## Background
Builders of 2U rack servers need an active heat sink, with its own fan, for one processor of up to 140 W in an LGA 3647 socket with the square mount. Service staff fit it in the open server. A processor put in the wrong way round, or a lost nut, can ruin the board.

## Goals
- Keep the processor's lid below 85 °C with inlet air at 35 °C, running day and night.
- Pass the air level through the chassis, front to rear.
- Carry the processor into and out of the socket, one way round only; release it by hand.
- Keep every mounting fastener on the heat sink, reached from above by a T30 driver with a 6 mm shaft.
- Keep a 12 mm test finger, pushed at 30 N, off the blades from the inlet side.
- Supply 50,000 a year.

## Constraints
- Height above the lid: 70 mm at most, set by the chassis cover.
- Footprint: 105 x 105 mm at most, apart from the loose fan lead.
- Mass: 550 g at most without the processor.
- Socket, from its centre with x along the airflow: M4 studs at (40.5, -40), (-40.5, 40) and (0, ±38.5) mm. A large guide post at (40.5, 40) needs a 4.8 mm bore, a small one at (-40.5, -40) a 3.8 mm bore.
- The two middle studs are sprung and pull 450 N each. All nuts are tightened to 1.36 N m.
- The contact face stays flat within 0.1 mm with the nuts tight.
- Package: 76 x 56.5 x 1.2 mm, with a lid of 68 x 48 mm standing 3 mm above it. Each short end has a notch 2 mm wide and 1.6 mm deep at y = 19.
- Fan header: four pins, 12 V, 1 A, speed signal and PWM.
- The maker is a sheet-metal and soldering shop. Each unit gets one pass through the solder oven.

The designer's answer:

Positions are in mm from the socket's centre, x along the airflow, with z = 0 at the base's underside.

## What the brief asks in numbers

- **Air.** Carrying off 140 W at a 15 K rise takes 140 / (1.15 x 1,005 x 0.015) = 8 l/s.
- **Clamping.** The middle studs pull 900 N together. With the usual nut factor of 0.2, the full torque could load one nut to 1.36 / (0.2 x 0.004) = 1,700 N. I size the nuts and their seats for that.
- **Access.** Four nuts need a clear column above them, and two stand at the middle of the sides, where fins would otherwise go.

## Decisions

**1. The fan stands upright on the base, ahead of the fins.** A 25 mm fan lying on top would leave 70 - 5.6 - 25 = 39 mm for both fins and inlet air under the cover. It would also blow down, not through. An upright fan ahead of fins as long as the base needs about 25 + 5.5 + 92 = 122.5 mm, over the 105 mm limit. So the fan stands over the front of a 92 mm square base and the centre fins are 56 mm long. A 60 mm fan fits the height. A 70 mm one would bring the top to about 77 mm.

**2. The fins come in three stacks, shaped by the nuts.** Thirty centre fins fill 52.5 mm of width. Ten shorter fins on each side run from x = 5.5 to 34.5, between the middle nut and the rear corner's nut or guide post. All are 0.4 mm aluminium at 1.75 mm pitch and 60.2 mm high. An extrusion can't make a gap of 1.35 mm that deep, so the fins are stamped, and flanges at top and bottom space them and close the channels. The centre stack alone has about 0.2 m² of surface.

**3. Three heat pipes lift heat into the fins.** A plain base would feed 60 mm fins only from their feet. Each 6 mm copper pipe is a U: its lower leg lies over the die and its upper leg runs across the stacks. I estimate 32 W per pipe, with the base carrying the rest. One pipe bends on the near side and two on the far side. Each side stack is open from below round the bends, so the pipes slide in sideways. The rear pipe's legs are only 27 mm apart. Bends of three diameters would need 36 mm, so the bends between the legs are R12, two diameters.

**4. The base is aluminium with a copper contact plate.** A copper base of the same shape would add about 140 g and break the mass limit. The pipes' lower legs are flattened to 8 x 2.8 mm and lie in a slot through the 3.5 mm base. Fins run along x, so they don't stiffen the base against nuts pulling down at y = ±38.5. A soldered copper plate, 70 x 50 x 2.5 mm, bridges the slot and spreads the heat. The slot stops at x = -11.5, which leaves the base whole in front of it.

**5. The nuts turn in steel collars.** The nut's neck bears on 12 mm² of collar: 37 MPa at 450 N and 141 MPa at 1,700 N. Its shank is weaker, with 11.2 mm² round the thread: 152 MPa at 1,700 N, or about 180 MPa with the torque's shear. The collar's shoulder puts 1,700 / 8.2 = 207 MPa on the base, below the 276 MPa yield of 6061-T6. An upset rim keeps each nut in its collar. The nut can rise 4 mm, the thread it takes on the stud, so the heat sink sits level before any thread engages. An acetal washer guides the neck and takes no clamp load.

**6. Two folded brackets hold the fan and guide its air.** Each is 1 mm aluminium: a front wall riveted to the fan, a side wall, a roof and one screwed foot. The fan clears the base by 0.2 mm and the roofs clear the fins by 0.2 mm, so only the feet seat. A window in each roof opens 12 mm round the middle nut's axis. The top label bridges the 5.5 mm gap between fan and centre fins.

**7. A moulded carrier holds the processor.** Loose placement in the socket would risk a reversed processor. The carrier snaps under the base, and ribs enter the package's two notches. Its sleeves are 7.6 and 6.6 mm outside, in holes of 8 and 7 mm, so the large one can't enter the small hole. It takes no clamp load.

## Making

- **Base:** blanked with its slot, machined and tapped from below, nickel plated to take solder.
- **Contact plate:** blanked copper, ground after soldering because the oven bows it.
- **Fins:** progressive die, nickel plated. The pipe holes are plain keyholes whose slots take the solder paste.
- **Brackets:** progressive die, with bend radii of one thickness.
- **Nuts and collars:** cold-formed low-carbon steel, nickel plated.
- **Carrier:** straight-pull mould, with a window under each hook for the pin that forms its catch.
- **Washers and labels:** moulded; cut with a steel-rule die.
- **Bought:** fan with lead, wire guard, heat pipes, nylon push rivets, M3 screws and thermal grease.

## Assembly

1. Press the collars into the base.
2. Line up the fin stacks and slide in the pipes, one from the near side and two from the far side.
3. Join stacks, pipes, base and contact plate with tin-bismuth paste in one oven pass at about 170 °C. Grind the contact face.
4. Press on the washers, which the oven would soften. Drop in the nuts and upset their tails from below.
5. Rivet the guard and brackets to the fan, lower the group and drive the two foot screws.
6. Stick on the labels, print the grease and snap on the carrier.

## Check against the brief

| Target | Verdict |
|---|---|
| Lid below 85 °C at 140 W | To be tested; estimate 60 to 66 °C |
| Day and night running | To be tested on the bought fan |
| Level airflow | Met, but for some leakage through the two roof windows |
| Processor carried, one way only, released by hand | Met by the keys; release force to be tested |
| Fasteners kept, 6 mm driver | Met; at least 2.5 mm clear round the shaft |
| Test finger | Gaps over the blades are 4.15 mm, so it can't pass; guard deflection at 30 N to be tested |
| Height 70 mm | Met, 67.0 mm |
| Footprint 105 x 105 mm | Met, 93.1 x 92 mm over the carrier |
| Mass 550 g | Met, about 470 g: copper plate 78, pipes 54, fan and guard 96, the rest about 240 |
| 1.36 N m and 450 N | Bearing stress on the base stays below yield; the nuts' steel must be ordered with a yield safely above 180 MPa; to be tested |
| Flat within 0.1 mm | To be tested; estimate 0.04 mm under load |
| Header 1 A | Met when running, 7 W / 12 V = 0.58 A; starting current to be tested. The four-wire lead has the speed signal and PWM |
| One oven pass | Met |
| 50,000 a year | Not shown: dies and moulds suit it, but press, oven and assembly times must be worked out; not costed |

Trade-offs I accept:
- The side stacks get little of the air.
- Changing the fan means peeling off the top label.
- The fan is loud at its full 8,400 rpm.

Open before release:
- The pipe bends are tight, and their maker must prove them, or the legs must stand further apart.
- Only 1.0 mm of base remains between the corner collars' holes and the carrier's hook notches. If pressing bulges or cracks it, the notches must move or get shallower.
- The strips that carry the carrier's hooks come near the plastic's yield when snapped, by estimate. Their strain must be worked out, and the strips lengthened if it is too high. First mouldings need repeated snapping.
- The guide-post bores, drawn at the 4.8 and 3.8 mm asked for, and package notches must be checked against the socket and package drawings.

design.py (build123d, millimetres) builds the pieces and their assembly, and ends with product, the parts list, where each made piece names the folder of its shop programs. Its other words: bodies: what moves as one, the first standing still; joins: how the copies of a body hold; joints: a tree, each at 0 in the pose drawn; flexible: thin and springy; stops: copies that meet at the end of a range; cables: drawn only; order: each copy with the way it comes from, and how far; show: about six seconds of the product at work; stands: false if it is held, hung or bolted down; mounted: what a wall, door or bench holds; prop: only held or worked on; part_of: the larger machine; yearly: how many are made in a year; spec: the ratings, loads, sizes and flows of such a product; tools: tool points with their payload.

FILE: design.py
"""2U active processor cooler for the square LGA 3647 socket. Air runs along +x; a piece's z = 0 is the base's underside."""
from math import cos, radians, sin, sqrt, tan

from build123d import *


# Base plate
BASE, BASE_T, BASE_CHAMFER = 92, 3.5, 4
BASE_R = 1.5  # corners rounded for the blanking punch
NOTCH_DEEP, NOTCH_Y = 1, 35.5  # edge notches for the carrier's hooks
RELIEF_W, RELIEF_H = 8.5, 1.7  # under the long edges, over the socket's leaf springs
RELIEF_DEEP, RELIEF_R = 3, 2
CORNER_X, CORNER_Y, MIDDLE_Y = 40.5, 40, 38.5  # LGA 3647 square mount: M4 studs and guide posts
NUTS = [(CORNER_X, -CORNER_Y), (-CORNER_X, CORNER_Y), (0, MIDDLE_Y), (0, -MIDDLE_Y)]
POSTS = [(CORNER_X, CORNER_Y, 8), (-CORNER_X, -CORNER_Y, 7)]  # x, y, hole: a large and a small guide post key the cooler
SCREW_D, SCREW_X, SCREW_Y = 3, -21, 39.5
SCREWS = [(SCREW_X, -SCREW_Y), (SCREW_X, SCREW_Y)]

# Contact plate, grease and processor
PLATE_L, PLATE_W, PLATE_T, PLATE_R = 70, 50, 2.5, 4  # carries the clamp load across the pipes' slot
RECESS, RECESS_PLAY = 0.5, 0.3
GREASE_L, GREASE_W, GREASE_T = 64, 44, 0.1
CHIP_L, CHIP_W, CHIP_T, LID_T = 76, 56.5, 1.2, 3  # LGA 3647 package
CHIP_KEY_Y, CHIP_KEY_W, CHIP_KEY_DEEP = 19, 2, 1.6  # a notch in each end of the package, both on the side of pin 1
SOLDER_GAP = 0.1  # round a pipe in the fins, and over and under its flat leg
CHIP_TOP = RECESS - PLATE_T - GREASE_T
CHIP_LOW = CHIP_TOP - LID_T - CHIP_T

# Heat pipes: the side of the bend, x and z of the upper leg, x of the lower leg, y of its run over the processor
PIPE_D, PIPE_BEND, PIPE_Y = 6, 12, 39.5
FLAT_W, FLAT_T, FLAT_PITCH, FLAT_BEND, FLAT_PLAY = 8, BASE_T - RECESS - 2 * SOLDER_GAP, 8.2, 18, 0.3  # the tube spreads to 7.8 to 8 when pressed
FLAT_END, SEAL_L = -7, 4  # the legs end over the die, so that the base is whole in front of them; swaged and sealed there
FRONT_PIPE = (-1, 12.5, 36.5, 12.5, -FLAT_PITCH)
HIGH_PIPE = (1, 21.5, 47, 19.5, FLAT_PITCH)
REAR_PIPE = (1, 26.5, 29, HIGH_PIPE[3] + FLAT_PITCH, 0)
TURN_Y = FLAT_PITCH + FLAT_BEND
DOMED_TIP, FLAT_TIP = (45, 1.8), (44, 0.5)  # y of the upper leg's end, and its radius

# Fins
FIN_T, FIN_PITCH, FIN_R = 0.4, 1.75, 2.5
CENTRE_FINS, SIDE_FINS = 30, 10
CENTRE_FRONT, CENTRE_REAR, CENTRE_NICKS = -10.5, 45.5, ((12, 0.6), (56, 0.6))  # notches in the outlet edge: height, depth
SIDE_FRONT = 5.5
SIDE_REAR, SIDE_NICKS, SHOULDER, SHOULDER_Z = 34.5, ((31, 0.3),), 3, 51.5
# Zipper locks: each is a tab of the flange between two reliefs; the ears that the die folds over the next fin aren't drawn
SIDE_LOCKS, FOOT_LOCK, LOCK_W, LOCK_GAP = (13, 24), 30, 4, 0.6
CENTRE_LOCKS = (-4, SIDE_LOCKS[1])  # under the label and in the foot
KEY_W, KEY_H = 2.2, 6.5  # solder slot over each pipe
OPENING_R, OPENING_FOOT = 3.3, 4
CENTRE_Y = CENTRE_FINS * FIN_PITCH / 2
SIDE_Y = CENTRE_Y + SIDE_FINS * FIN_PITCH

# Fan 60: four holes of 4.3 on a 50 square
FAN, FAN_T, FAN_FLANGE, FAN_R, FAN_PITCH, FAN_HOLE = 60, 25, 4, 4, 50, 4.3
FAN_BORE, FAN_BARREL, FAN_FLARE = 57.5, 62, 2.5
BARREL_FLARE = 1.5
HUB_D, STRUT, BLADES, TIP_GAP = 31, 3, 7, 0.7
FAN_GAP, ROOF_GAP = 0.2, 0.2  # under the fan and over the fins, so that only the brackets' feet seat
FAN_X, FAN_Z = -16, BASE_T + FAN_GAP + FAN / 2
TOP = FAN_Z + FAN / 2  # of the fan and the fins
FAN_HOLES = [(u * FAN_PITCH / 2, v * FAN_PITCH / 2) for u in (-1, 1) for v in (-1, 1)]
RIVET_D, RIVET_HEAD, RIVET_FLANGE, RIVET_BARB, RIVET_TAIL = 4.1, 6.8, 0.7, 5.2, 3
PIN_D, PIN_L, PIN_HEAD = 2.3, 9, 1.3
# The lead's line, through its sleeve and twice round the coil to the plug
LEAD_D, LEAD_TWIST, SLEEVE_D = 1.3, 32, 4.4
SLEEVE = [(FAN_X - FAN_FLANGE, -28, 13), (-27, -32, 10.5), (-33, -36, 10), (-35, -37, 15.5), (-40, -40, 19.5)]
COIL = [*SLEEVE, (-47, -46, 27), (-54, -51, 38), (-61, -54, 39), (-63, -54, 26), (-58, -52, 10), (-46, -51, 3), (-30, -49.5, 5), (-21, -44, 12), (-25, -39, 20), (-35, -41, 34),
        (-47, -46, 41), (-61, -48, 34), (-66, -48, 19), (-55, -47, 9), (-37, -48, 8), (-26, -45, 13), (-28, -42, 22), (-34, -49, 31), (-37, -56, 36), (-42, -58, 37)]
PLUG_L, PLUG_W, PLUG_T, PLUG_PITCH = 12.5, 10.4, 5, 2.54  # four-pole fan plug

# Finger guard for a fan 60
WIRE, GUARD_RISE, EYE_R, SPOKE_R, CRANK_R, CRANK = 1.6, 2.8, 3.1, 5, 2, (28.5, 32.5)
RINGS, WELD_SINK = (19.5, 31, 42.5, 54), 0.2

# Fan brackets
SHEET, SHEET_R = 1, 1
TOWER_REAR, TOWER_Y, ROOF_Y, WALL_Y = 9.5, 45.5, 24.5, 21
WINDOW_W, WINDOW_Y, WINDOW_R = 12, 32.5, 1.5
FOOT_FRONT, FOOT_Y, FOOT_HOLE, LIP_FRONT, LIP_H = -25, 31, 3.8, -21.5, 2.5
SLIT, CORNER_GAP, WALL_GAP = 1.2, 0.4, 0.2  # relief beside the foot; play between the two walls, and under them
ROOF = TOP + ROOF_GAP

# Captive nuts: M4 inside, T30 drive
COLLAR_D, COLLAR_H = 7.8, 3.3
COLLAR_BORE, COLLAR_HOLE, COLLAR_SHANK, COLLAR_LOW = 5.8, 7, 7.1, 1  # knurled shank in a reamed hole
SPIGOT_D, SPIGOT_H = 7.4, 1  # knurled; the washer is pressed on it and its end is the nut's seat
WASHER_D, WASHER_T, WASHER_BORE = 9, 1.5, 7.3
HEAD_D, HEAD_H, NECK_D, NECK_H, CUP_D, CUP_H = 8, 5.3, 7, 1.7, 6.8, 2.2
TORX_D, TORX_ROOT, TORX_H = 5.6, 4.1, 2.6
NUT_THREAD, NUT_PITCH, NUT_SHANK, TAIL_BORE, RIM_D, RIM_T = 4, 0.7, 5.5, 4.2, 6.5, 0.5
NUT_FLOAT = NUT_THREAD  # a nut rides up on its stud's tip by all the thread that it then takes, so the sink stays level
COLLAR_TOP = BASE_T + COLLAR_H
NUT_SEAT = COLLAR_TOP + SPIGOT_H
NUT_TOP = NUT_SEAT + NECK_H + HEAD_H
RIM_Z = COLLAR_LOW - NUT_FLOAT
TAIL_END, TAIL_TOP = RIM_Z - RIM_T, RIM_Z + 0.5
BLANK_END = RIM_Z - RIM_T * (RIM_D**2 - TAIL_BORE**2) / (NUT_SHANK**2 - TAIL_BORE**2)  # the tail before it is upset

# Processor carrier
CARRIER_T, BAR_X, DRAFT = 1.5, 35.5, 1
RAIL_Y, FRAME_PLAY, STUD_HOLE, RIB = 33, 1, 7.4, 1.2
HOOK_W, HOOK_T, HOOK_H, HOOK_Y, CATCH, BARB, HOOK_TIP = 3.2, 1.4, 7, 39, 4, 0.45, 0.7
HOOK_PLAY, ROOT_R, ROOM_L, ROOM_R = 0.15, 0.8, 4, 1.6  # radius at a hook's root; window under its barb
PRONG_W, PRONG_T = 3, 1  # the hooks in the posts' holes
HOOK_X = BASE / 2 - NOTCH_DEEP + HOOK_PLAY + HOOK_T
SLEEVE_H, BLADE_W, BLADE_H = 3.3, 3.2, 8.6
SLEEVE_PLAY, SLEEVE_WALL, SLEEVE_END = 0.2, 1.4, 0.7  # bores of 4.8 and 3.8 for the guide posts
FEET, FOOT_X, FOOT_L, FOOT_T, FOOT_LOW = (-30.5, 26), 44, 5.5, 1.8, -6.5
LUGS, LUG_L, LUG_LOW = (30.5, 36, 44), 1.8, -2.6
CLIP_W, CLIP_BARB, BEAM_L, BEAM_W, LIFT = 8, 0.8, 20, 2.4, 8  # each clip hangs on a beam that twists, and ends LIFT under the base
FENCE_L, FENCE_X, FENCE_PLAY, SEAT_L, SEAT_PLAY = 8, 22, 0.1, 2, 0.3  # the seats stand clear of the package, so they take no clamp load
PIN_ONE, PIN_ONE_SIZE = (39.5, 29.5), 3.5  # triangular window at the package's first pin

# Labels
FILM, LABEL_R = 0.2, 2
LABEL_FRONT, LABEL_REAR, LABEL_W = -20, 36, 48.5
STICKER_L, STICKER_W = 20, 15.5


def rounded(corners):
    """A face from corners (x, y) or (x, y, radius)."""
    face = Face(Wire.make_polygon([c[:2] for c in corners]))
    for x, y, *radius in corners:
        if radius:
            face = face.fillet_2d(radius[0], [face.vertices().sort_by_distance((x, y, 0))[0]])
    return face if face.normal_at().Z > 0 else -face


def base_outline():
    h = BASE / 2
    half = [(h - BASE_CHAMFER, -h, BASE_R), (h - NOTCH_DEEP, BASE_CHAMFER - NOTCH_DEEP - h, BASE_R), (h - NOTCH_DEEP, -NOTCH_Y, 0.4), (h, -NOTCH_Y, 0.4), (h, h, BASE_R)]
    return half + [(-x, -y, r) for x, y, r in half]


def pipe_window():
    """The branching slot in which the pipes' flat legs lie."""
    w, end, tip, r = FLAT_W / 2 + FLAT_PLAY, PIPE_Y - 2, FLAT_END - SEAL_L - 0.5, 2
    front, high, rear, run = FRONT_PIPE[3], HIGH_PIPE[3], REAR_PIPE[3], FLAT_PITCH + w
    small, large, slope = FLAT_BEND + w, TURN_Y + w, tan(radians(30))
    y0, y1 = small * tan(radians(22.5)) - TURN_Y, TURN_Y - large * slope
    fork = (front + w + y0 - y1 + slope * (rear + w)) / (1 + slope)
    return [(tip, -run, r), (front - w, -run, FLAT_BEND - w), (front - w, -end, r), (front + w, -end, r), (front + w, y0, small), (fork, front + w + y0 - fork, r),
            (rear + w, y1, large), (rear + w, end, r), (high - w, end, r), (high - w, run, FLAT_BEND - w), (tip, run, r)]


def make_base_plate():
    with BuildPart() as base:
        with BuildSketch():
            add(rounded(base_outline()))
            add(rounded(pipe_window()), mode=Mode.SUBTRACT)
            for places, d in ((NUTS, COLLAR_HOLE), (SCREWS, SCREW_D), *(([(x, y)], hole) for x, y, hole in POSTS)):
                with Locations(*places):
                    Circle(d / 2, mode=Mode.SUBTRACT)
        extrude(amount=BASE_T)
        with BuildSketch():
            RectangleRounded(PLATE_L + 2 * RECESS_PLAY, PLATE_W + 2 * RECESS_PLAY, PLATE_R + RECESS_PLAY)
        extrude(amount=RECESS, mode=Mode.SUBTRACT)
        with BuildSketch():
            with GridLocations(0, BASE, 1, 2):
                RectangleRounded(RELIEF_W, 2 * RELIEF_DEEP, RELIEF_R)
        extrude(amount=RELIEF_H, mode=Mode.SUBTRACT)
    return base.part


def make_contact_plate():
    with BuildPart() as plate:
        with BuildSketch(Plane.XY.offset(RECESS)):
            RectangleRounded(PLATE_L, PLATE_W, PLATE_R)
        extrude(amount=-PLATE_T)
    return plate.part


def make_heat_pipe(side, x, z, low_x, run_y, tip_y, tip_r):
    """Round through the fins; flattened through the lower bend and in the base."""
    low, y = RECESS + SOLDER_GAP + FLAT_T / 2, side * PIPE_Y
    route = FilletPolyline((x, -side * tip_y, z), (x, y, z), (low_x, y, low), (low_x, side * TURN_Y, low), radius=PIPE_BEND)
    *upper, knee, _ = route.order_edges()
    leg = FilletPolyline(knee @ 1, (low_x, run_y, low), (FLAT_END, run_y, low), radius=TURN_Y - side * run_y)
    with BuildPart() as pipe:
        with BuildSketch(Plane(route @ 0, z_dir=route % 0)):
            Circle(PIPE_D / 2)
        sweep(path=Wire(upper))
        fillet(pipe.faces().sort_by_distance(route @ 0)[0].edges(), tip_r)
        for f in (0, 0.25, 0.5, 0.75, 1):
            across = Vector(1, 0, 0) - (knee % f) * (knee % f).X
            with BuildSketch(Plane(knee @ f, across, knee % f)) as section:
                if f:
                    SlotOverall(PIPE_D + f * (FLAT_W - PIPE_D), PIPE_D + f * (FLAT_T - PIPE_D))
                else:
                    Circle(PIPE_D / 2)
        loft()
        sweep(section.sketch, leg)
        for along, width, height in ((0, FLAT_W, FLAT_T), (SEAL_L, FLAT_T, FLAT_T / 2)):
            with BuildSketch(Plane((FLAT_END - along, run_y, low), (0, 1, 0), (1, 0, 0))):
                SlotOverall(width, height)
        loft()
    return pipe.part


def keyhole(pipe):
    """Corners over the top of the opening round a pipe, with its solder slot."""
    x, z, r, k = *pipe[1:3], OPENING_R, KEY_W / 2
    return [(x - r, z + r / 2, r), (x - k, z + r + 0.3), (x - k, z + KEY_H, k - 0.1), (x + k, z + KEY_H, k - 0.1), (x + k, z + r + 0.3), (x + r, z + r / 2, r)]


def nicked(x, nicks):
    """Corners of the small notches in an upright edge."""
    return [corner for z, depth in nicks for corner in ((x, z - 1), (x - depth, z, 0.5), (x, z + 1))]


def flanges(start, end, z, locks=()):
    """The lengths of a level edge that are flanged: its locks and what lies between them."""
    ends = [start, *(x + (side * LOCK_W + way * LOCK_GAP) / 2 for x in locks for side in (-1, 1) for way in (-1, 1)), end]
    return [(a, b, z) for a, b in zip(ends[::2], ends[1::2])]


def centre_fin():
    """Outline, flanged edges and the pipes that the fin is threaded on."""
    outline = [(CENTRE_FRONT, BASE_T), (CENTRE_REAR, BASE_T), *nicked(CENTRE_REAR, CENTRE_NICKS), (CENTRE_REAR, TOP, FIN_R), (CENTRE_FRONT, TOP)]
    edges = flanges(CENTRE_FRONT, CENTRE_REAR, BASE_T, CENTRE_LOCKS) + flanges(CENTRE_FRONT, CENTRE_REAR - FIN_R, TOP, CENTRE_LOCKS)
    return outline, edges, [FRONT_PIPE, HIGH_PIPE, REAR_PIPE]


def side_fin(bent, threaded, foot_locks=()):
    """A short fin, open from below round the bends of one or two pipes."""
    first, last, step = bent[0][3] - OPENING_FOOT, bent[-1][3] + OPENING_FOOT, SIDE_REAR - SHOULDER
    arch = keyhole(bent[0])
    for pipe in bent[1:]:
        _, (x, z), *rest = keyhole(pipe)
        arch += [(x - 1.3, z), (x, z), *rest]
    outline = [(SIDE_FRONT, BASE_T), (first, BASE_T), *arch, (last, BASE_T), (SIDE_REAR, BASE_T), *nicked(SIDE_REAR, SIDE_NICKS),
               (SIDE_REAR, SHOULDER_Z, FIN_R), (step, SHOULDER_Z + SHOULDER, FIN_R), (step, TOP, FIN_R), (SIDE_FRONT, TOP)]
    edges = flanges(SIDE_FRONT, first, BASE_T) + flanges(last, SIDE_REAR, BASE_T, foot_locks) + flanges(SIDE_FRONT, step - FIN_R, TOP, SIDE_LOCKS)
    return outline, edges, threaded


CENTRE_FIN = centre_fin()
NEAR_FIN = side_fin([FRONT_PIPE], [HIGH_PIPE, REAR_PIPE], [FOOT_LOCK])
FAR_FIN = side_fin([HIGH_PIPE, REAR_PIPE], [FRONT_PIPE])


def make_pipe_hole():
    """A keyhole: the slot takes the solder paste. The pipe is soldered to its edge, as the fin die raises no collar that a slot cuts through."""
    with BuildSketch() as hole:
        Circle(PIPE_D / 2 + SOLDER_GAP)
        with Locations((0, KEY_H / 2)):
            SlotOverall(KEY_H, KEY_W, rotation=90)
        fillet(hole.vertices().sort_by_distance((0, PIPE_D / 2, 0))[:2], FIN_T)
    return hole.sketch


def make_fin_stack(outline, edges, pipes, count, plain_end=False):
    """Zipper fins, stacked along z; the flanges reach the next fin."""
    hole = make_pipe_hole()
    with BuildPart() as fin:
        with BuildSketch():
            add(rounded(outline))
            with Locations(*[pipe[1:3] for pipe in pipes]):
                add(hole, mode=Mode.SUBTRACT)
        extrude(amount=FIN_T)
        with BuildSketch():
            for x0, x1, z in edges:
                with Locations((x0, min(z, TOP - FIN_T))):
                    Rectangle(x1 - x0, FIN_T, align=Align.MIN)
        extrude(amount=FIN_PITCH)
    with BuildPart() as stack:
        with Locations(*[(0, 0, k * FIN_PITCH) for k in range(count)]):
            add(fin.part)
        if plain_end:
            split(bisect_by=Plane.XY.offset((count - 1) * FIN_PITCH + FIN_T), keep=Keep.BOTTOM)
    return stack.part


def make_centre_fins():
    return make_fin_stack(*CENTRE_FIN, CENTRE_FINS)


def make_near_fins():
    return make_fin_stack(*NEAR_FIN, SIDE_FINS, plain_end=True)


def make_far_fins():
    return make_fin_stack(*FAR_FIN, SIDE_FINS)


# Where the bracket's bends begin, and its two walls: the side in x, z and the front in y, z
BEND = SHEET_R + SHEET
FOLD_X, FOLD_Y, FOLD_Z = FAN_X + BEND, TOWER_Y - BEND, ROOF - SHEET_R
HEEL_X, HEEL_Z = FAN_X - SHEET_R, BASE_T + BEND
WALL_EDGE, WALL_LOW = TOWER_Y - SHEET - CORNER_GAP, BASE_T + WALL_GAP
SIDE_WALL = [(FAN_X, FOLD_Z), (FAN_X, BASE_T + LIP_H, 0.5), (LIP_FRONT, BASE_T + LIP_H, 0.5), (LIP_FRONT, WALL_LOW, 0.5), (TOWER_REAR, WALL_LOW), (TOWER_REAR, FOLD_Z)]
FRONT_WALL = [(WALL_EDGE, FOLD_Z), (WALL_EDGE, HEEL_Z), (FOOT_Y, HEEL_Z), (FOOT_Y, HEEL_Z + SLIT, 0.5), (FOOT_Y - SLIT, HEEL_Z + SLIT, 0.5), (FOOT_Y - SLIT, WALL_LOW, 0.5),
              (WALL_Y, WALL_LOW, 1.5), (WALL_Y, FAN_Z - 20, 1), (FAN_BORE / 2, FAN_Z - 9, 20), (FAN_BORE / 2, FAN_Z + 9, 20),
              (WALL_Y, FAN_Z + 20, 1), (WALL_Y, FOLD_Z, 1)]  # scooped round the fan's throat
FOOT = [(HEEL_X, WALL_EDGE), (FOOT_FRONT, WALL_EDGE, 2), (FOOT_FRONT, FOOT_Y, 2), (HEEL_X, FOOT_Y)]


def make_far_bracket():
    """Roof, side wall and front wall, folded from one sheet; the front wall carries the fan and ends in the foot."""
    with BuildPart() as bracket:
        with Locations((FOLD_X, ROOF_Y, ROOF)):
            Box(TOWER_REAR - FOLD_X, FOLD_Y - ROOF_Y, SHEET, align=Align.MIN)
        with BuildSketch(Plane.XZ.offset(-TOWER_Y)):
            add(rounded(SIDE_WALL))
        extrude(amount=SHEET)
        with BuildSketch(Plane.YZ.offset(FAN_X)):
            add(rounded(FRONT_WALL))
            with Locations((FAN_PITCH / 2, FAN_Z - FAN_PITCH / 2), (FAN_PITCH / 2, FAN_Z + FAN_PITCH / 2)):
                Circle(FAN_HOLE / 2, mode=Mode.SUBTRACT)
        extrude(amount=SHEET)
        with BuildSketch(Plane.XY.offset(BASE_T)):
            add(rounded(FOOT))
            with Locations((SCREW_X, SCREW_Y)):
                Circle(FOOT_HOLE / 2, mode=Mode.SUBTRACT)
        extrude(amount=SHEET)
        for plane, length in ((Plane((FOLD_X, FOLD_Y, FOLD_Z), (0, 1, 0), (1, 0, 0)), TOWER_REAR - FOLD_X),
                              (Plane((FOLD_X, ROOF_Y, FOLD_Z), (-1, 0, 0), (0, 1, 0)), FOLD_Y - ROOF_Y),
                              (Plane((HEEL_X, FOOT_Y, HEEL_Z), (1, 0, 0), (0, 1, 0)), WALL_EDGE - FOOT_Y)):
            with BuildSketch(plane):
                Circle(BEND)
                Circle(SHEET_R, mode=Mode.SUBTRACT)
                Rectangle(BEND, BEND, align=Align.MIN, mode=Mode.INTERSECT)
            extrude(amount=length)
        with BuildSketch(Plane.XY.offset(FOLD_Z)):
            with Locations((0, TOWER_Y)):
                RectangleRounded(WINDOW_W, 2 * (TOWER_Y - WINDOW_Y), WINDOW_R)
        extrude(amount=BEND, mode=Mode.SUBTRACT)
    return bracket.part


def make_near_bracket():
    return mirror(make_far_bracket(), Plane.XZ)


def turned(profile):
    """A solid of revolution about z from corners (r, z)."""
    with BuildPart() as part:
        with BuildSketch(Plane.XZ):
            add(rounded(profile))
        revolve()
    return part.part


COLLAR = [(COLLAR_BORE / 2, COLLAR_LOW), (COLLAR_SHANK / 2 - 0.15, COLLAR_LOW), (COLLAR_SHANK / 2, COLLAR_LOW + 0.4), (COLLAR_SHANK / 2, BASE_T),
          (COLLAR_D / 2, BASE_T), (COLLAR_D / 2, COLLAR_TOP), (SPIGOT_D / 2, COLLAR_TOP), (SPIGOT_D / 2, NUT_SEAT - 0.25), (SPIGOT_D / 2 - 0.1, NUT_SEAT), (COLLAR_BORE / 2, NUT_SEAT)]
NUT_HEAD = [(NUT_SHANK / 2, NUT_SEAT), (NECK_D / 2, NUT_SEAT), (NECK_D / 2, NUT_SEAT + NECK_H), (HEAD_D / 2, NUT_SEAT + NECK_H + 0.2), (HEAD_D / 2, NUT_TOP - 0.2), (HEAD_D / 2 - 0.2, NUT_TOP),
            (CUP_D / 2, NUT_TOP), (CUP_D / 2 - 0.1, NUT_TOP - CUP_H)]


def make_nut_collar():
    return turned(COLLAR)


def make_nut_washer():
    """Guides the nut's neck onto its steel seat and keeps what wears off there from the board; it takes no clamp load."""
    with BuildPart() as washer:
        with BuildSketch(Plane.XY.offset(COLLAR_TOP)):
            Circle(WASHER_D / 2)
            Circle(WASHER_BORE / 2, mode=Mode.SUBTRACT)
        extrude(amount=WASHER_T)
    return washer.part


def make_torx():
    """The six-lobe T30 recess."""
    with BuildSketch() as torx:
        Circle(TORX_D / 2)
        with PolarLocations(TORX_ROOT / 2 + 1, 6):
            Circle(1, mode=Mode.SUBTRACT)
        fillet(torx.vertices(), 0.35)
    return torx.sketch

def make_captive_nut(upset=True):
    """Screws onto an M4 stud of the socket until its flat end meets the stud's shoulder; the rim that is upset there keeps it in its collar."""
    bore, shank, rim = TAIL_BORE / 2, NUT_SHANK / 2, RIM_D / 2
    end = [(bore, TAIL_END), (rim, TAIL_END), (rim, RIM_Z), (shank, RIM_Z)] if upset else [(bore, BLANK_END), (shank, BLANK_END)]
    with BuildPart() as nut:
        add(turned([(NUT_THREAD / 2, TAIL_TOP), (bore, TAIL_TOP), *end, *NUT_HEAD, (NUT_THREAD / 2, NUT_TOP - CUP_H)]))
        with BuildSketch(Plane.XY.offset(NUT_TOP - CUP_H)):
            add(make_torx())
        extrude(amount=-TORX_H, mode=Mode.SUBTRACT)
    return nut.part


def tapered(x, y, z, length, width, height):
    """A drafted rib on the level z; a negative height hangs down."""
    with BuildPart() as rib:
        with BuildSketch(Plane((x, y, z), (1, 0, 0), (0, 0, height))):
            Rectangle(length, width)
        extrude(amount=abs(height), taper=DRAFT)
    return rib.part


def make_hook(catch, tip, width, thick, barb, tip_t):
    """A snap hook on z = 0 whose barb reaches along +x over an edge at x = 0; and the room under the barb, which a pin of the mould forms."""
    lean, w, low = tan(radians(DRAFT)), width / 2, -CARRIER_T
    face = lambda z: z * lean - HOOK_PLAY
    flank = [(w + 2 * ROOT_R, low), (w + 2 * ROOT_R, 0), (w, 0, ROOT_R), (w - tip * lean, tip)]
    with BuildPart() as hook:
        with BuildSketch(Plane.XZ):
            add(rounded([(face(0) - thick, 0), (face(0), 0), (face(catch), catch), (barb, catch), (barb, catch + 0.3), (face(tip) - thick + tip_t, tip), (face(tip) - thick, tip)]))
        extrude(amount=width, both=True)
        with BuildSketch(Plane.YZ):
            add(rounded(flank + [(-y, *rest) for y, *rest in flank[::-1]]))
        extrude(amount=width, both=True, mode=Mode.INTERSECT)
    with BuildPart() as room:
        add(tapered(face(low) + ROOM_L / 2, 0, low, ROOM_L, width + 2 * ROOM_R, catch - low))
        fillet(room.edges().group_by(Axis.Z)[1], ROOM_R)
    return hook.part, room.part


def make_prong(hole):
    """A hook in a hole round the origin; its barb follows the rim."""
    r, edge = hole / 2, sqrt(hole**2 - PRONG_W**2) / 2
    hook, room = (Pos(edge, 0) * solid for solid in make_hook(CATCH, HOOK_H, PRONG_W, PRONG_T, r + BARB - edge + 0.1, HOOK_TIP))
    return hook & turned([(0, 0), (r - 0.05, 0), (r - 0.05, CATCH), (r + BARB, CATCH), (r + BARB, HOOK_H), (0, HOOK_H)]), room


def carrier_hooks():
    """At each end: a hook at the base's edge, one in the post's hole, and a clip under the processor. Each stands on a strip of the frame that twists and takes over half of its travel."""
    edge = make_hook(CATCH, HOOK_H, HOOK_W, HOOK_T, BARB, HOOK_TIP)
    clip = make_hook(-CARRIER_T - CHIP_LOW, LIFT - CARRIER_T, CLIP_W, RIB, CLIP_BARB, RIB)
    return [[Rot(0, 0, turn) * place * solid for solid in solids] for turn, (_, _, hole) in zip((0, 180), POSTS) for place, solids in (
        (Location((BASE / 2 - NOTCH_DEEP, -HOOK_Y, 0), 180), edge),
        (Pos(CORNER_X, CORNER_Y), make_prong(hole)),
        (Location((CHIP_L / 2, 0, -CARRIER_T), (0, 180, 0)), clip))]


def make_post_sleeve(hole):
    """Fits one hole of the base and one guide post of the socket; open toward +x for the hook, with a tall blade opposite."""
    r = hole / 2 - SLEEVE_PLAY
    with BuildPart() as sleeve:
        with BuildSketch():
            Circle(r)
            Circle(r - SLEEVE_WALL, mode=Mode.SUBTRACT)
        extrude(amount=BLADE_H, taper=DRAFT / 2)
        add(tapered(SLEEVE_END - hole / 2, 0, 0, hole, 2 * hole, SLEEVE_H) + tapered(-hole / 2, 0, SLEEVE_H, hole, BLADE_W, BLADE_H), mode=Mode.INTERSECT)
    return sleeve.part


def make_fence(keyed=False):
    """Stands outside the package's edge at x = 0, with a rib that seats the package and may run on into its notch."""
    low, seat, key = CARRIER_T + CHIP_LOW, CARRIER_T + CHIP_LOW + CHIP_T + SEAT_PLAY, CHIP_KEY_DEEP - 0.4
    with BuildPart() as fence:
        add(tapered(FENCE_PLAY + RIB / 2, 0, -CARRIER_T, RIB, FENCE_L, low))
        for reach, height in [(SEAT_L, seat)] + [(key, low)] * keyed:
            add(tapered((RIB / 2 - reach) / 2, 0, -CARRIER_T, RIB / 2 + reach, RIB, height))
    return fence.part


def make_carrier():
    """A flat frame under the base that holds the processor one way round."""
    h, beam = BASE / 2, CHIP_L / 2 + HOOK_PLAY
    half = [(BAR_X, -RAIL_Y, 1), (BAR_X, -h, 1), (HOOK_X, -h, 1.5), (HOOK_X, -RAIL_Y, 1), (h, 2 - RAIL_Y, 1), (h, h, 1), (BAR_X, h, 1), (BAR_X, RAIL_Y, 1)]
    fence, keyed_fence = make_fence(), make_fence(keyed=True)
    with BuildPart() as carrier:
        with BuildSketch():
            add(rounded(half + [(-x, -y, r) for x, y, r in half]))
            RectangleRounded(PLATE_L + 2 * FRAME_PLAY, PLATE_W + 2 * FRAME_PLAY, PLATE_R, mode=Mode.SUBTRACT)
            RectangleRounded(2 * beam, BEAM_L, 1, mode=Mode.SUBTRACT)
            with GridLocations(2 * (beam + BEAM_W + RIB / 2), 0, 2, 1):  # slots that let the clips swing
                SlotOverall(BEAM_L, RIB, rotation=90, mode=Mode.SUBTRACT)
            with Locations(PIN_ONE):
                Triangle(a=PIN_ONE_SIZE, c=PIN_ONE_SIZE, B=90, rotation=180, mode=Mode.SUBTRACT)
            with Locations(*NUTS[:2]):
                Circle(STUD_HOLE / 2, mode=Mode.SUBTRACT)
            for x, y, hole in POSTS:
                with Locations((x, y)):
                    Circle(hole / 2 - SLEEVE_PLAY - SLEEVE_WALL, mode=Mode.SUBTRACT)
        extrude(amount=-CARRIER_T)
        for s, (_, _, hole) in zip((1, -1), POSTS):
            add(Location((s * CORNER_X, s * CORNER_Y, 0), 90 - 90 * s) * make_post_sleeve(hole))
            add([tapered(s * FOOT_X, s * y, -CARRIER_T, FOOT_T, FOOT_L, CARRIER_T + FOOT_LOW) for y in FEET])
            add([tapered(s * (x - RIB / 2), s * y, -CARRIER_T, RIB, LUG_L, CARRIER_T + LUG_LOW) for x, y in [(HOOK_X, -HOOK_Y)] + [(h, y) for y in LUGS]])
            add([Location((x, s * CHIP_W / 2, 0), 90 * s) * fence for x in (-FENCE_X, FENCE_X)])
            add([Location((s * CHIP_L / 2, y, 0), 90 - 90 * s) * rib for y, rib in ((-CHIP_KEY_Y, fence), (CHIP_KEY_Y, keyed_fence))])
        for hook, room in carrier_hooks():
            add(hook)
            add(room, mode=Mode.SUBTRACT)
    return carrier.part


def make_film(length, width, thickness=FILM):
    with BuildPart() as film:
        with BuildSketch():
            RectangleRounded(length, width, LABEL_R)
        extrude(amount=thickness)
    return film.part


def make_top_label():
    return make_film(LABEL_REAR - LABEL_FRONT, LABEL_W)


def make_airflow_label():
    return make_film(STICKER_L, STICKER_W)


def spoke_path():
    """A V along two diagonals of the fan, cranked down to an open eye at each end."""
    eye, high, low = FAN_PITCH / sqrt(2), WIRE / 2 + GUARD_RISE, WIRE / 2
    arms = [[Rot(0, 0, 45 * s) * Pos(r, s * across, z) for r, across, z in ((CRANK[0], 0, high), (CRANK[1], EYE_R, low), (eye, EYE_R, low))] for s in (-1, 1)]
    with BuildLine() as path:
        FilletPolyline(*[p.position for p in arms[0][::-1]], (0, 0, high), *[p.position for p in arms[1]], radius=[CRANK_R, CRANK_R, SPOKE_R, CRANK_R, CRANK_R])
        for s in (-1, 1):
            loop = CenterArc((FAN_PITCH / 2, s * FAN_PITCH / 2, low), EYE_R, s * 135, -s * 180)
            Line(loop @ 1, loop @ 1 + (loop % 1) * EYE_R)
    return Wire(path.edges())


def make_finger_guard():
    """Four hoops, welded under two spokes."""
    path = spoke_path()
    with BuildPart() as spoke:
        with BuildSketch(Plane(path @ 0, z_dir=path % 0)):
            Circle(WIRE / 2)
        sweep(path=path)
    with BuildPart() as guard:
        with PolarLocations(0, 2):
            add(spoke.part)
        with Locations((0, 0, GUARD_RISE - WIRE / 2 + WELD_SINK)):
            for d in RINGS:
                Torus(d / 2, WIRE / 2)
    return guard.part


def make_fan_frame():
    """Outlet face on z = 0, inlet at z = FAN_T."""
    bore, barrel, a, b = FAN_BORE / 2, FAN_BARREL / 2, FAN_FLANGE, FAN_FLANGE + FAN_FLARE
    with BuildPart() as throat:
        add(turned([(0, 0), (bore + FAN_FLARE, 0), (bore, a), (bore, FAN_T - a), (bore + FAN_FLARE, FAN_T), (0, FAN_T)]))
        Box(FAN - 1.6, FAN - 1.6, 2 * FAN_T, mode=Mode.INTERSECT)
    with BuildPart() as frame:
        add(turned([(0, 0), (FAN, 0), (FAN, a), (barrel + BARREL_FLARE, a), (barrel, b), (barrel, FAN_T - b), (barrel + BARREL_FLARE, FAN_T - a), (FAN, FAN_T - a), (FAN, FAN_T), (0, FAN_T)]))
        with BuildSketch():
            RectangleRounded(FAN, FAN, FAN_R)
            with Locations(*FAN_HOLES):
                Circle(FAN_HOLE / 2, mode=Mode.SUBTRACT)
        extrude(amount=FAN_T, mode=Mode.INTERSECT)
        add(throat.part, mode=Mode.SUBTRACT)
        with BuildSketch():  # motor base and struts
            Circle(HUB_D / 2)
            with PolarLocations(FAN / 4 - 0.2, 4):
                Rectangle(FAN / 2 - 0.4, STRUT)
        extrude(amount=STRUT)
    return frame.part


def make_fan_rotor():
    low, high = STRUT + 0.5, FAN_T - 1
    middle, tip = (low + high) / 2, FAN_BORE / 2 - TIP_GAP
    with BuildPart() as blade:
        for r, lean in ((HUB_D / 2 - 3, 58), (tip + 1, 36)):
            half = (high - low - 4) / sin(radians(lean)) / 2
            with BuildSketch(Plane((r, 0, middle), (0, cos(radians(lean)), sin(radians(lean))), (1, 0, 0))):
                with BuildLine():
                    ThreePointArc((-half, 0), (0, half / 7 + 1.2), (half, 0))
                    ThreePointArc((half, 0), (0, half / 7), (-half, 0))
                make_face()
        loft()
        Cylinder(tip, 2 * FAN_T, mode=Mode.INTERSECT)
    with BuildPart() as rotor:
        add(turned([(0, low), (HUB_D / 2, low), (HUB_D / 2, high, 2), (0, high)]))
        with PolarLocations(0, BLADES):
            add(blade.part)
    return rotor.part


def make_fan_plug():
    """The wires enter at x = 0; four sockets at 2.54 and two key ribs."""
    with BuildPart() as plug:
        Box(PLUG_L, PLUG_T, PLUG_W, align=(Align.MAX, Align.CENTER, Align.CENTER))
        with Locations(*[(-PLUG_L, PLUG_T / 2, z) for z in (-PLUG_W / 2 + 0.4, PLUG_PITCH)]):
            Box(PLUG_L * 0.6, 2, 0.8, align=(Align.MIN, Align.CENTER, Align.CENTER))
        with BuildSketch(Plane.YZ.offset(-PLUG_L)):
            with GridLocations(0, PLUG_PITCH, 1, 4):
                Rectangle(1.2, 1.2)
        extrude(amount=PLUG_L / 2, mode=Mode.SUBTRACT)
    return plug.part


def make_push_rivet(grip):
    """As set: flange on z = 0, four legs spread behind the grip."""
    with BuildPart() as rivet:
        add(turned([(PIN_D / 2, RIVET_FLANGE), (RIVET_HEAD / 2, RIVET_FLANGE), (RIVET_HEAD / 2, 0), (RIVET_D / 2, 0), (RIVET_D / 2, -grip), (RIVET_BARB / 2, -grip),
                    (RIVET_BARB / 2, -grip - 0.6), (RIVET_D / 2 - 0.3, -grip - RIVET_TAIL), (PIN_D / 2, -grip - RIVET_TAIL)]))
        with BuildSketch(Plane.XY.offset(-2)):
            Rectangle(RIVET_HEAD, 0.8)
            Rectangle(0.8, RIVET_HEAD)
        extrude(amount=-PIN_L, mode=Mode.SUBTRACT)
    return rivet.part


def make_rivet_pin():
    top, tip = RIVET_FLANGE + PIN_HEAD, RIVET_FLANGE - PIN_L
    return turned([(0, top), (RIVET_HEAD / 2, top, 1.1), (RIVET_HEAD / 2, RIVET_FLANGE), (PIN_D / 2, RIVET_FLANGE), (PIN_D / 2, tip, 0.6), (0, tip)])


def make_screw():
    """ISO 7045 M3 x 5."""
    with BuildPart() as screw:
        add(turned([(0, -5), (1.15, -5), (SCREW_D / 2, -4.6), (SCREW_D / 2, 0), (2.8, 0), (2.8, 1.1), (1.6, 2.4), (0, 2.4)]))
        with BuildSketch(Plane.XY.offset(2.4)):
            Rectangle(3, 0.7)
            Rectangle(0.7, 3)
        extrude(amount=-1.4, mode=Mode.SUBTRACT)
    return screw.part


def make_processor():
    with BuildPart() as chip:
        with BuildSketch(Plane.XY.offset(CHIP_LOW)):
            Rectangle(CHIP_L, CHIP_W)
            with Locations((-CHIP_L / 2, CHIP_KEY_Y), (CHIP_L / 2, CHIP_KEY_Y)):
                RectangleRounded(2 * CHIP_KEY_DEEP, CHIP_KEY_W, 0.5, mode=Mode.SUBTRACT)
        extrude(amount=CHIP_T)
        with BuildSketch(Plane.XY.offset(CHIP_TOP)):
            RectangleRounded(PLATE_L - 2, PLATE_W - 2, PLATE_R)
        extrude(amount=-LID_T)
    return chip.part


def cable(d, finish, points):
    line = Spline(*points)
    return {"d": d, "finish": finish, "through": [["sink", [round(v, 2) for v in Vector(p) + (0, 0, LIFT)], [round(v, 2) for v in line.tangent_at(Vector(p))]] for p in points]}


def lead(k):
    """Wire k of the four, twisted about the coil from the fan's flange to the plug."""
    coil = Spline(*COIL, tangents=((-1, 0, 0), (-1, 0, 0)))
    steps = round(4 * coil.length / LEAD_TWIST)
    frames = coil.locations([i / steps for i in range(steps - 1)], frame_method=FrameMethod.CORRECTED)
    points = [(frame * Rot(0, 0, 90 * (i + k)) * Pos(LEAD_D * 0.8, 0, 0)).position for i, frame in enumerate(frames)]
    return [*points, Vector(COIL[-1]) + (0, 0, (k - 1.5) * PLUG_PITCH)]


if __name__ == "__main__":
    sink = Location((0, 0, LIFT))
    fan = sink * Location(Plane((FAN_X, 0, FAN_Z), (0, 1, 0), (-1, 0, 0)))
    guard = fan * Pos(0, 0, FAN_T)
    stack = lambda y: sink * Location(Plane.XZ.offset(-y))
    collar, washer, nut, screw = make_nut_collar(), make_nut_washer(), make_captive_nut(), make_screw()
    guard_rivet, bracket_rivet, pin = make_push_rivet(FAN_FLANGE + WIRE), make_push_rivet(FAN_FLANGE + SHEET), make_rivet_pin()
    at_brackets = [fan * Location((u, v, -SHEET), (180, 0, 0)) for u, v in FAN_HOLES]
    at_guard = [guard * Pos(u, v, WIRE) for u, v in FAN_HOLES]
    assembly = Compound(children=[
        sink * make_base_plate(),  # Base plate-1
        sink * make_contact_plate(),  # Contact plate-1
        stack(CENTRE_Y) * make_centre_fins(),  # Centre fins-1
        stack(-CENTRE_Y) * make_near_fins(),  # Near fins-1
        stack(SIDE_Y) * make_far_fins(),  # Far fins-1
        sink * make_heat_pipe(*FRONT_PIPE, *DOMED_TIP),  # Front heat pipe-1
        sink * make_heat_pipe(*HIGH_PIPE, *DOMED_TIP),  # High heat pipe-1
        sink * make_heat_pipe(*REAR_PIPE, *FLAT_TIP),  # Rear heat pipe-1
        *[sink * Pos(x, y) * collar for x, y in NUTS],  # Nut collar
        *[sink * Pos(x, y) * washer for x, y in NUTS],  # Nut washer
        *[sink * Pos(x, y) * nut for x, y in NUTS],  # Captive nut
        sink * make_near_bracket(),  # Near bracket-1
        sink * make_far_bracket(),  # Far bracket-1
        *[sink * Pos(x, y, BASE_T + SHEET) * screw for x, y in SCREWS],  # Bracket screw
        fan * make_fan_frame(),  # Fan frame-1
        fan * make_fan_rotor(),  # Fan rotor-1
        sink * Pos(COIL[-1]) * make_fan_plug(),  # Fan plug-1
        *[place * bracket_rivet for place in at_brackets],  # Bracket rivet
        guard * make_finger_guard(),  # Finger guard-1
        *[place * guard_rivet for place in at_guard],  # Guard rivet
        *[place * pin for place in at_brackets + at_guard],  # Rivet pin
        sink * Pos((LABEL_FRONT + LABEL_REAR) / 2, 0, TOP) * make_top_label(),  # Top label-1
        sink * Pos(FAN_X - FAN_T + STICKER_L / 2 + 0.3, 0, TOP) * make_airflow_label(),  # Airflow label-1
        sink * Pos(0, 0, CHIP_TOP) * make_film(GREASE_L, GREASE_W, GREASE_T),  # Thermal grease pad-1
        sink * make_carrier(),  # Carrier-1
        sink * make_processor(),  # Processor-1
    ])

FAN_UNIT = "axial fan 60 x 60 x 25, 12 V 7 W, 8400 rpm, 42 CFM 230 Pa, PWM, with four-wire lead and plug"
STACKS = ["Centre fins-1", "Near fins-1", "Far fins-1"]
FOUR = (1, 2, 3, 4)


def made(name, material, finish, **more):
    return {name: {"folder": name.lower().replace(" ", "_"), "material": material, "finish": finish, **more}}


def put(copies, way, travel):
    return {"put": copies, "from": way, "travel": travel}


def unscrew(nuts, lift):
    return {f"nut {k}.{way}": value for k in nuts for way, value in (("slide", lift), ("turn", round(360 * lift / NUT_PITCH)))}


def four(name):
    return [f"{name}-{k}" for k in FOUR]


RIVETS, PINS = four("Bracket rivet") + four("Guard rivet"), [f"Rivet pin-{k + 1}" for k in range(8)]
UP, DOWN, NEAR, FAR, FRONT, REAR = [0, 0, 1], [0, 0, -1], [0, -1, 0], [0, 1, 0], [-1, 0, 0], [1, 0, 0]

product = {
    "name": "2U active CPU heat sink with fan, square LGA 3647",
    "yearly": 50000,
    "part_of": "server motherboard",
    "stands": False, "mounted": ["Processor-1"],  # in its socket; the board's studs hold the four nuts too
    "pieces": {
        **made("Base plate", "aluminium 6061-T6", "nickel"),
        **made("Contact plate", "copper", "copper"),
        **made("Centre fins", "aluminium 1050-H14", "nickel"),
        **made("Near fins", "aluminium 1050-H14", "nickel"),
        **made("Far fins", "aluminium 1050-H14", "nickel"),
        **made("Near bracket", "aluminium 5052-H32", "aluminium"),
        **made("Far bracket", "aluminium 5052-H32", "aluminium"),
        **made("Nut collar", "cold-heading steel C10C", "nickel"),
        **made("Nut washer", "acetal (POM)", "white plastic"),
        **made("Captive nut", "cold-heading steel C10C", "nickel", set=True),
        **made("Carrier", "PC-ABS V0", "black plastic"),
        **made("Top label", "PC", "black plastic"),
        **made("Airflow label", "PET", "white plastic"),
        **{f"{pipe} heat pipe": {"bought": f"heat pipe 6 x {length}, sintered wick, bent and flattened by its maker", "material": "copper", "finish": "nickel", "grams": grams}
           for pipe, length, grams in (("Front", 155, 17), ("High", 175, 19), ("Rear", 165, 18))},
        "Fan frame": {"bought": FAN_UNIT, "material": "PBT-GF30 V0", "finish": "black plastic", "grams": 55},
        "Fan rotor": {"bought": FAN_UNIT, "material": "PBT-GF30 V0", "finish": "black plastic", "grams": 30},
        "Fan plug": {"bought": FAN_UNIT, "material": "PA6 V0", "finish": "white plastic", "grams": 1},
        "Finger guard": {"bought": "wire finger guard 60 x 60, eyes 50 apart", "material": "mild steel S235", "finish": "nickel", "grams": 10},
        "Bracket rivet": {"bought": "nylon push rivet 4.1, grip 5", "material": "PA6", "finish": "black plastic", "flexible": True, "grams": 0.2},
        "Guard rivet": {"bought": "nylon push rivet 4.1, grip 5.6", "material": "PA6", "finish": "black plastic", "flexible": True, "grams": 0.2},
        "Rivet pin": {"bought": "nylon pin 2.3 x 9 of a push rivet", "material": "PA6", "finish": "black plastic", "grams": 0.1},
        "Bracket screw": {"bought": "ISO7045 M3x5", "finish": "blackened steel"},  # with a locking patch on the thread
        "Thermal grease pad": {"bought": "thermal grease pad 64 x 44 x 0.1, 6 W/mK", "material": "silicone", "finish": "grey plastic", "grams": 0.7},  # a printed patch of grease
        "Processor": {"bought": "CPU chip, LGA 3647 server processor, 140 W", "material": "copper", "finish": "nickel", "grams": 110, "prop": True},
    },
    "bodies": {"sink": ["Base plate-1"], "rotor": ["Fan rotor-1"], **{f"nut {k}": [f"Captive nut-{k}"] for k in FOUR}},
    "joins": [
        ["Contact plate-1", "Base plate-1", "solder"],  # tin-bismuth on the nickel coat, all in one reflow
        *[[fins, "Base plate-1", "solder"] for fins in STACKS],
        *[[f"{pipe} heat pipe-1", other, "solder"] for pipe, side in (("Front", "Far"), ("High", "Near"), ("Rear", "Near")) for other in ("Contact plate-1", "Centre fins-1", f"{side} fins-1")],
        *[[collar, "Base plate-1", "press"] for collar in four("Nut collar")],
        *[[washer, collar, "press"] for washer, collar in zip(four("Nut washer"), four("Nut collar"))],
        *[[rivet, "Fan frame-1", "snap"] for rivet in RIVETS],  # the legs pass the hole shut and are spread by the pin
        *[[pin, rivet, "press"] for pin, rivet in zip(PINS, RIVETS)],  # gripped by the legs that it spreads
        ["Top label-1", "Centre fins-1", "glue"], ["Top label-1", "Fan frame-1", "glue"], ["Airflow label-1", "Fan frame-1", "glue"],
        ["Thermal grease pad-1", "Contact plate-1", "glue"], ["Thermal grease pad-1", "Processor-1", "rests"],  # grease only clings to both
        ["Carrier-1", "Base plate-1", "snap"], ["Processor-1", "Carrier-1", "snap"],
    ],

    "joints": [
        {"name": "fan", "type": "hinge", "on": "sink", "moves": "rotor", "at": [FAN_X, 0, LIFT + FAN_Z], "axis": FRONT},
        # A nut is free in its collar; on the board's stud it screws at 0.7 a turn and the stud's spring or shoulder holds it
        *[{"name": f"nut {k}", "type": "turn-slide", "on": "sink", "moves": f"nut {k}", "at": [x, y, LIFT], "axis": UP, "range": [0, NUT_FLOAT]} for k, (x, y) in zip(FOUR, NUTS)],
    ],
    "stops": [{"joint": f"nut {k}.slide", "at": at, "between": [f"Captive nut-{k}", f"Nut collar-{k}"]} for k in FOUR for at in (0, NUT_FLOAT)],
    "cables": [*(cable(LEAD_D, f"{colour} plastic", lead(k)) for k, colour in enumerate(("black", "#c8285a", "#e0d878", "#24487c"))),  # ground, 12 V, speed, PWM
               cable(SLEEVE_D, "black rubber", SLEEVE)],
    "order": [
        put(["Base plate-1"], UP, 10), put(four("Nut collar"), UP, 10), put(["Contact plate-1"], DOWN, 10),
        {"group": "core", "steps": [put(["Centre fins-1"], UP, 10), put(["Near fins-1"], NEAR, 20), put(["Far fins-1"], FAR, 20),
                                    put(["Front heat pipe-1"], NEAR, 95), put(["Rear heat pipe-1"], FAR, 95), put(["High heat pipe-1"], FAR, 95)]},
        put(["@core"], UP, 20),
        put(four("Nut washer"), UP, 65), put(four("Captive nut"), UP, 65),
        {"group": "fan", "steps": [put(["Fan frame-1", "Fan rotor-1", "Fan plug-1"], UP, 10), put(["Finger guard-1"], FRONT, 20), put(RIVETS[4:], FRONT, 15), put(PINS[4:], FRONT, 15),
                                   put(["Near bracket-1", "Far bracket-1"], REAR, 20), put(RIVETS[:4], REAR, 30), put(PINS[:4], REAR, 30)]},
        put(["@fan"], UP, 70), put(["Bracket screw-1", "Bracket screw-2"], UP, 65),
        put(["Top label-1", "Airflow label-1"], UP, 10), put(["Thermal grease pad-1"], DOWN, 10), put(["Carrier-1"], DOWN, 20),
        put(["Processor-1"], DOWN, 15),  # the installer takes the carrier off, clips the processor in and snaps both back on
    ],
    "show": [{"move": unscrew(FOUR, NUT_FLOAT), "seconds": 1}, {"move": unscrew((1, 2), 0), "seconds": 1}, {"move": unscrew((3, 4), 0), "seconds": 1},
             {"move": {"fan": 2160}, "seconds": 3, "steady": True}],
    "spec": {
        "mates": [["Fan frame-1", "fan 60"], ["Captive nut-1", "M4"]],
        "swap": {"pull": UP, "grip": "Near bracket-1", "tools": True, "undo": four("Captive nut")},  # a hand spans both brackets
        "air": {"in": FRONT, "watts": 140, "rise": 15, "inlet": 35},
        "volts": 12, "watts": 7, "size": [None, None, LIFT + ROOF + SHEET],
        "loads": [{"joint": "nut 3.turn", "newton_metres": 1.36}, *[{"on": f"Captive nut-{k}", "newtons": 450, "way": DOWN} for k in (3, 4)],  # driver, socket's leaf springs
                  {"on": "Finger guard-1", "newtons": 30, "way": REAR}],  # a finger
    },
}
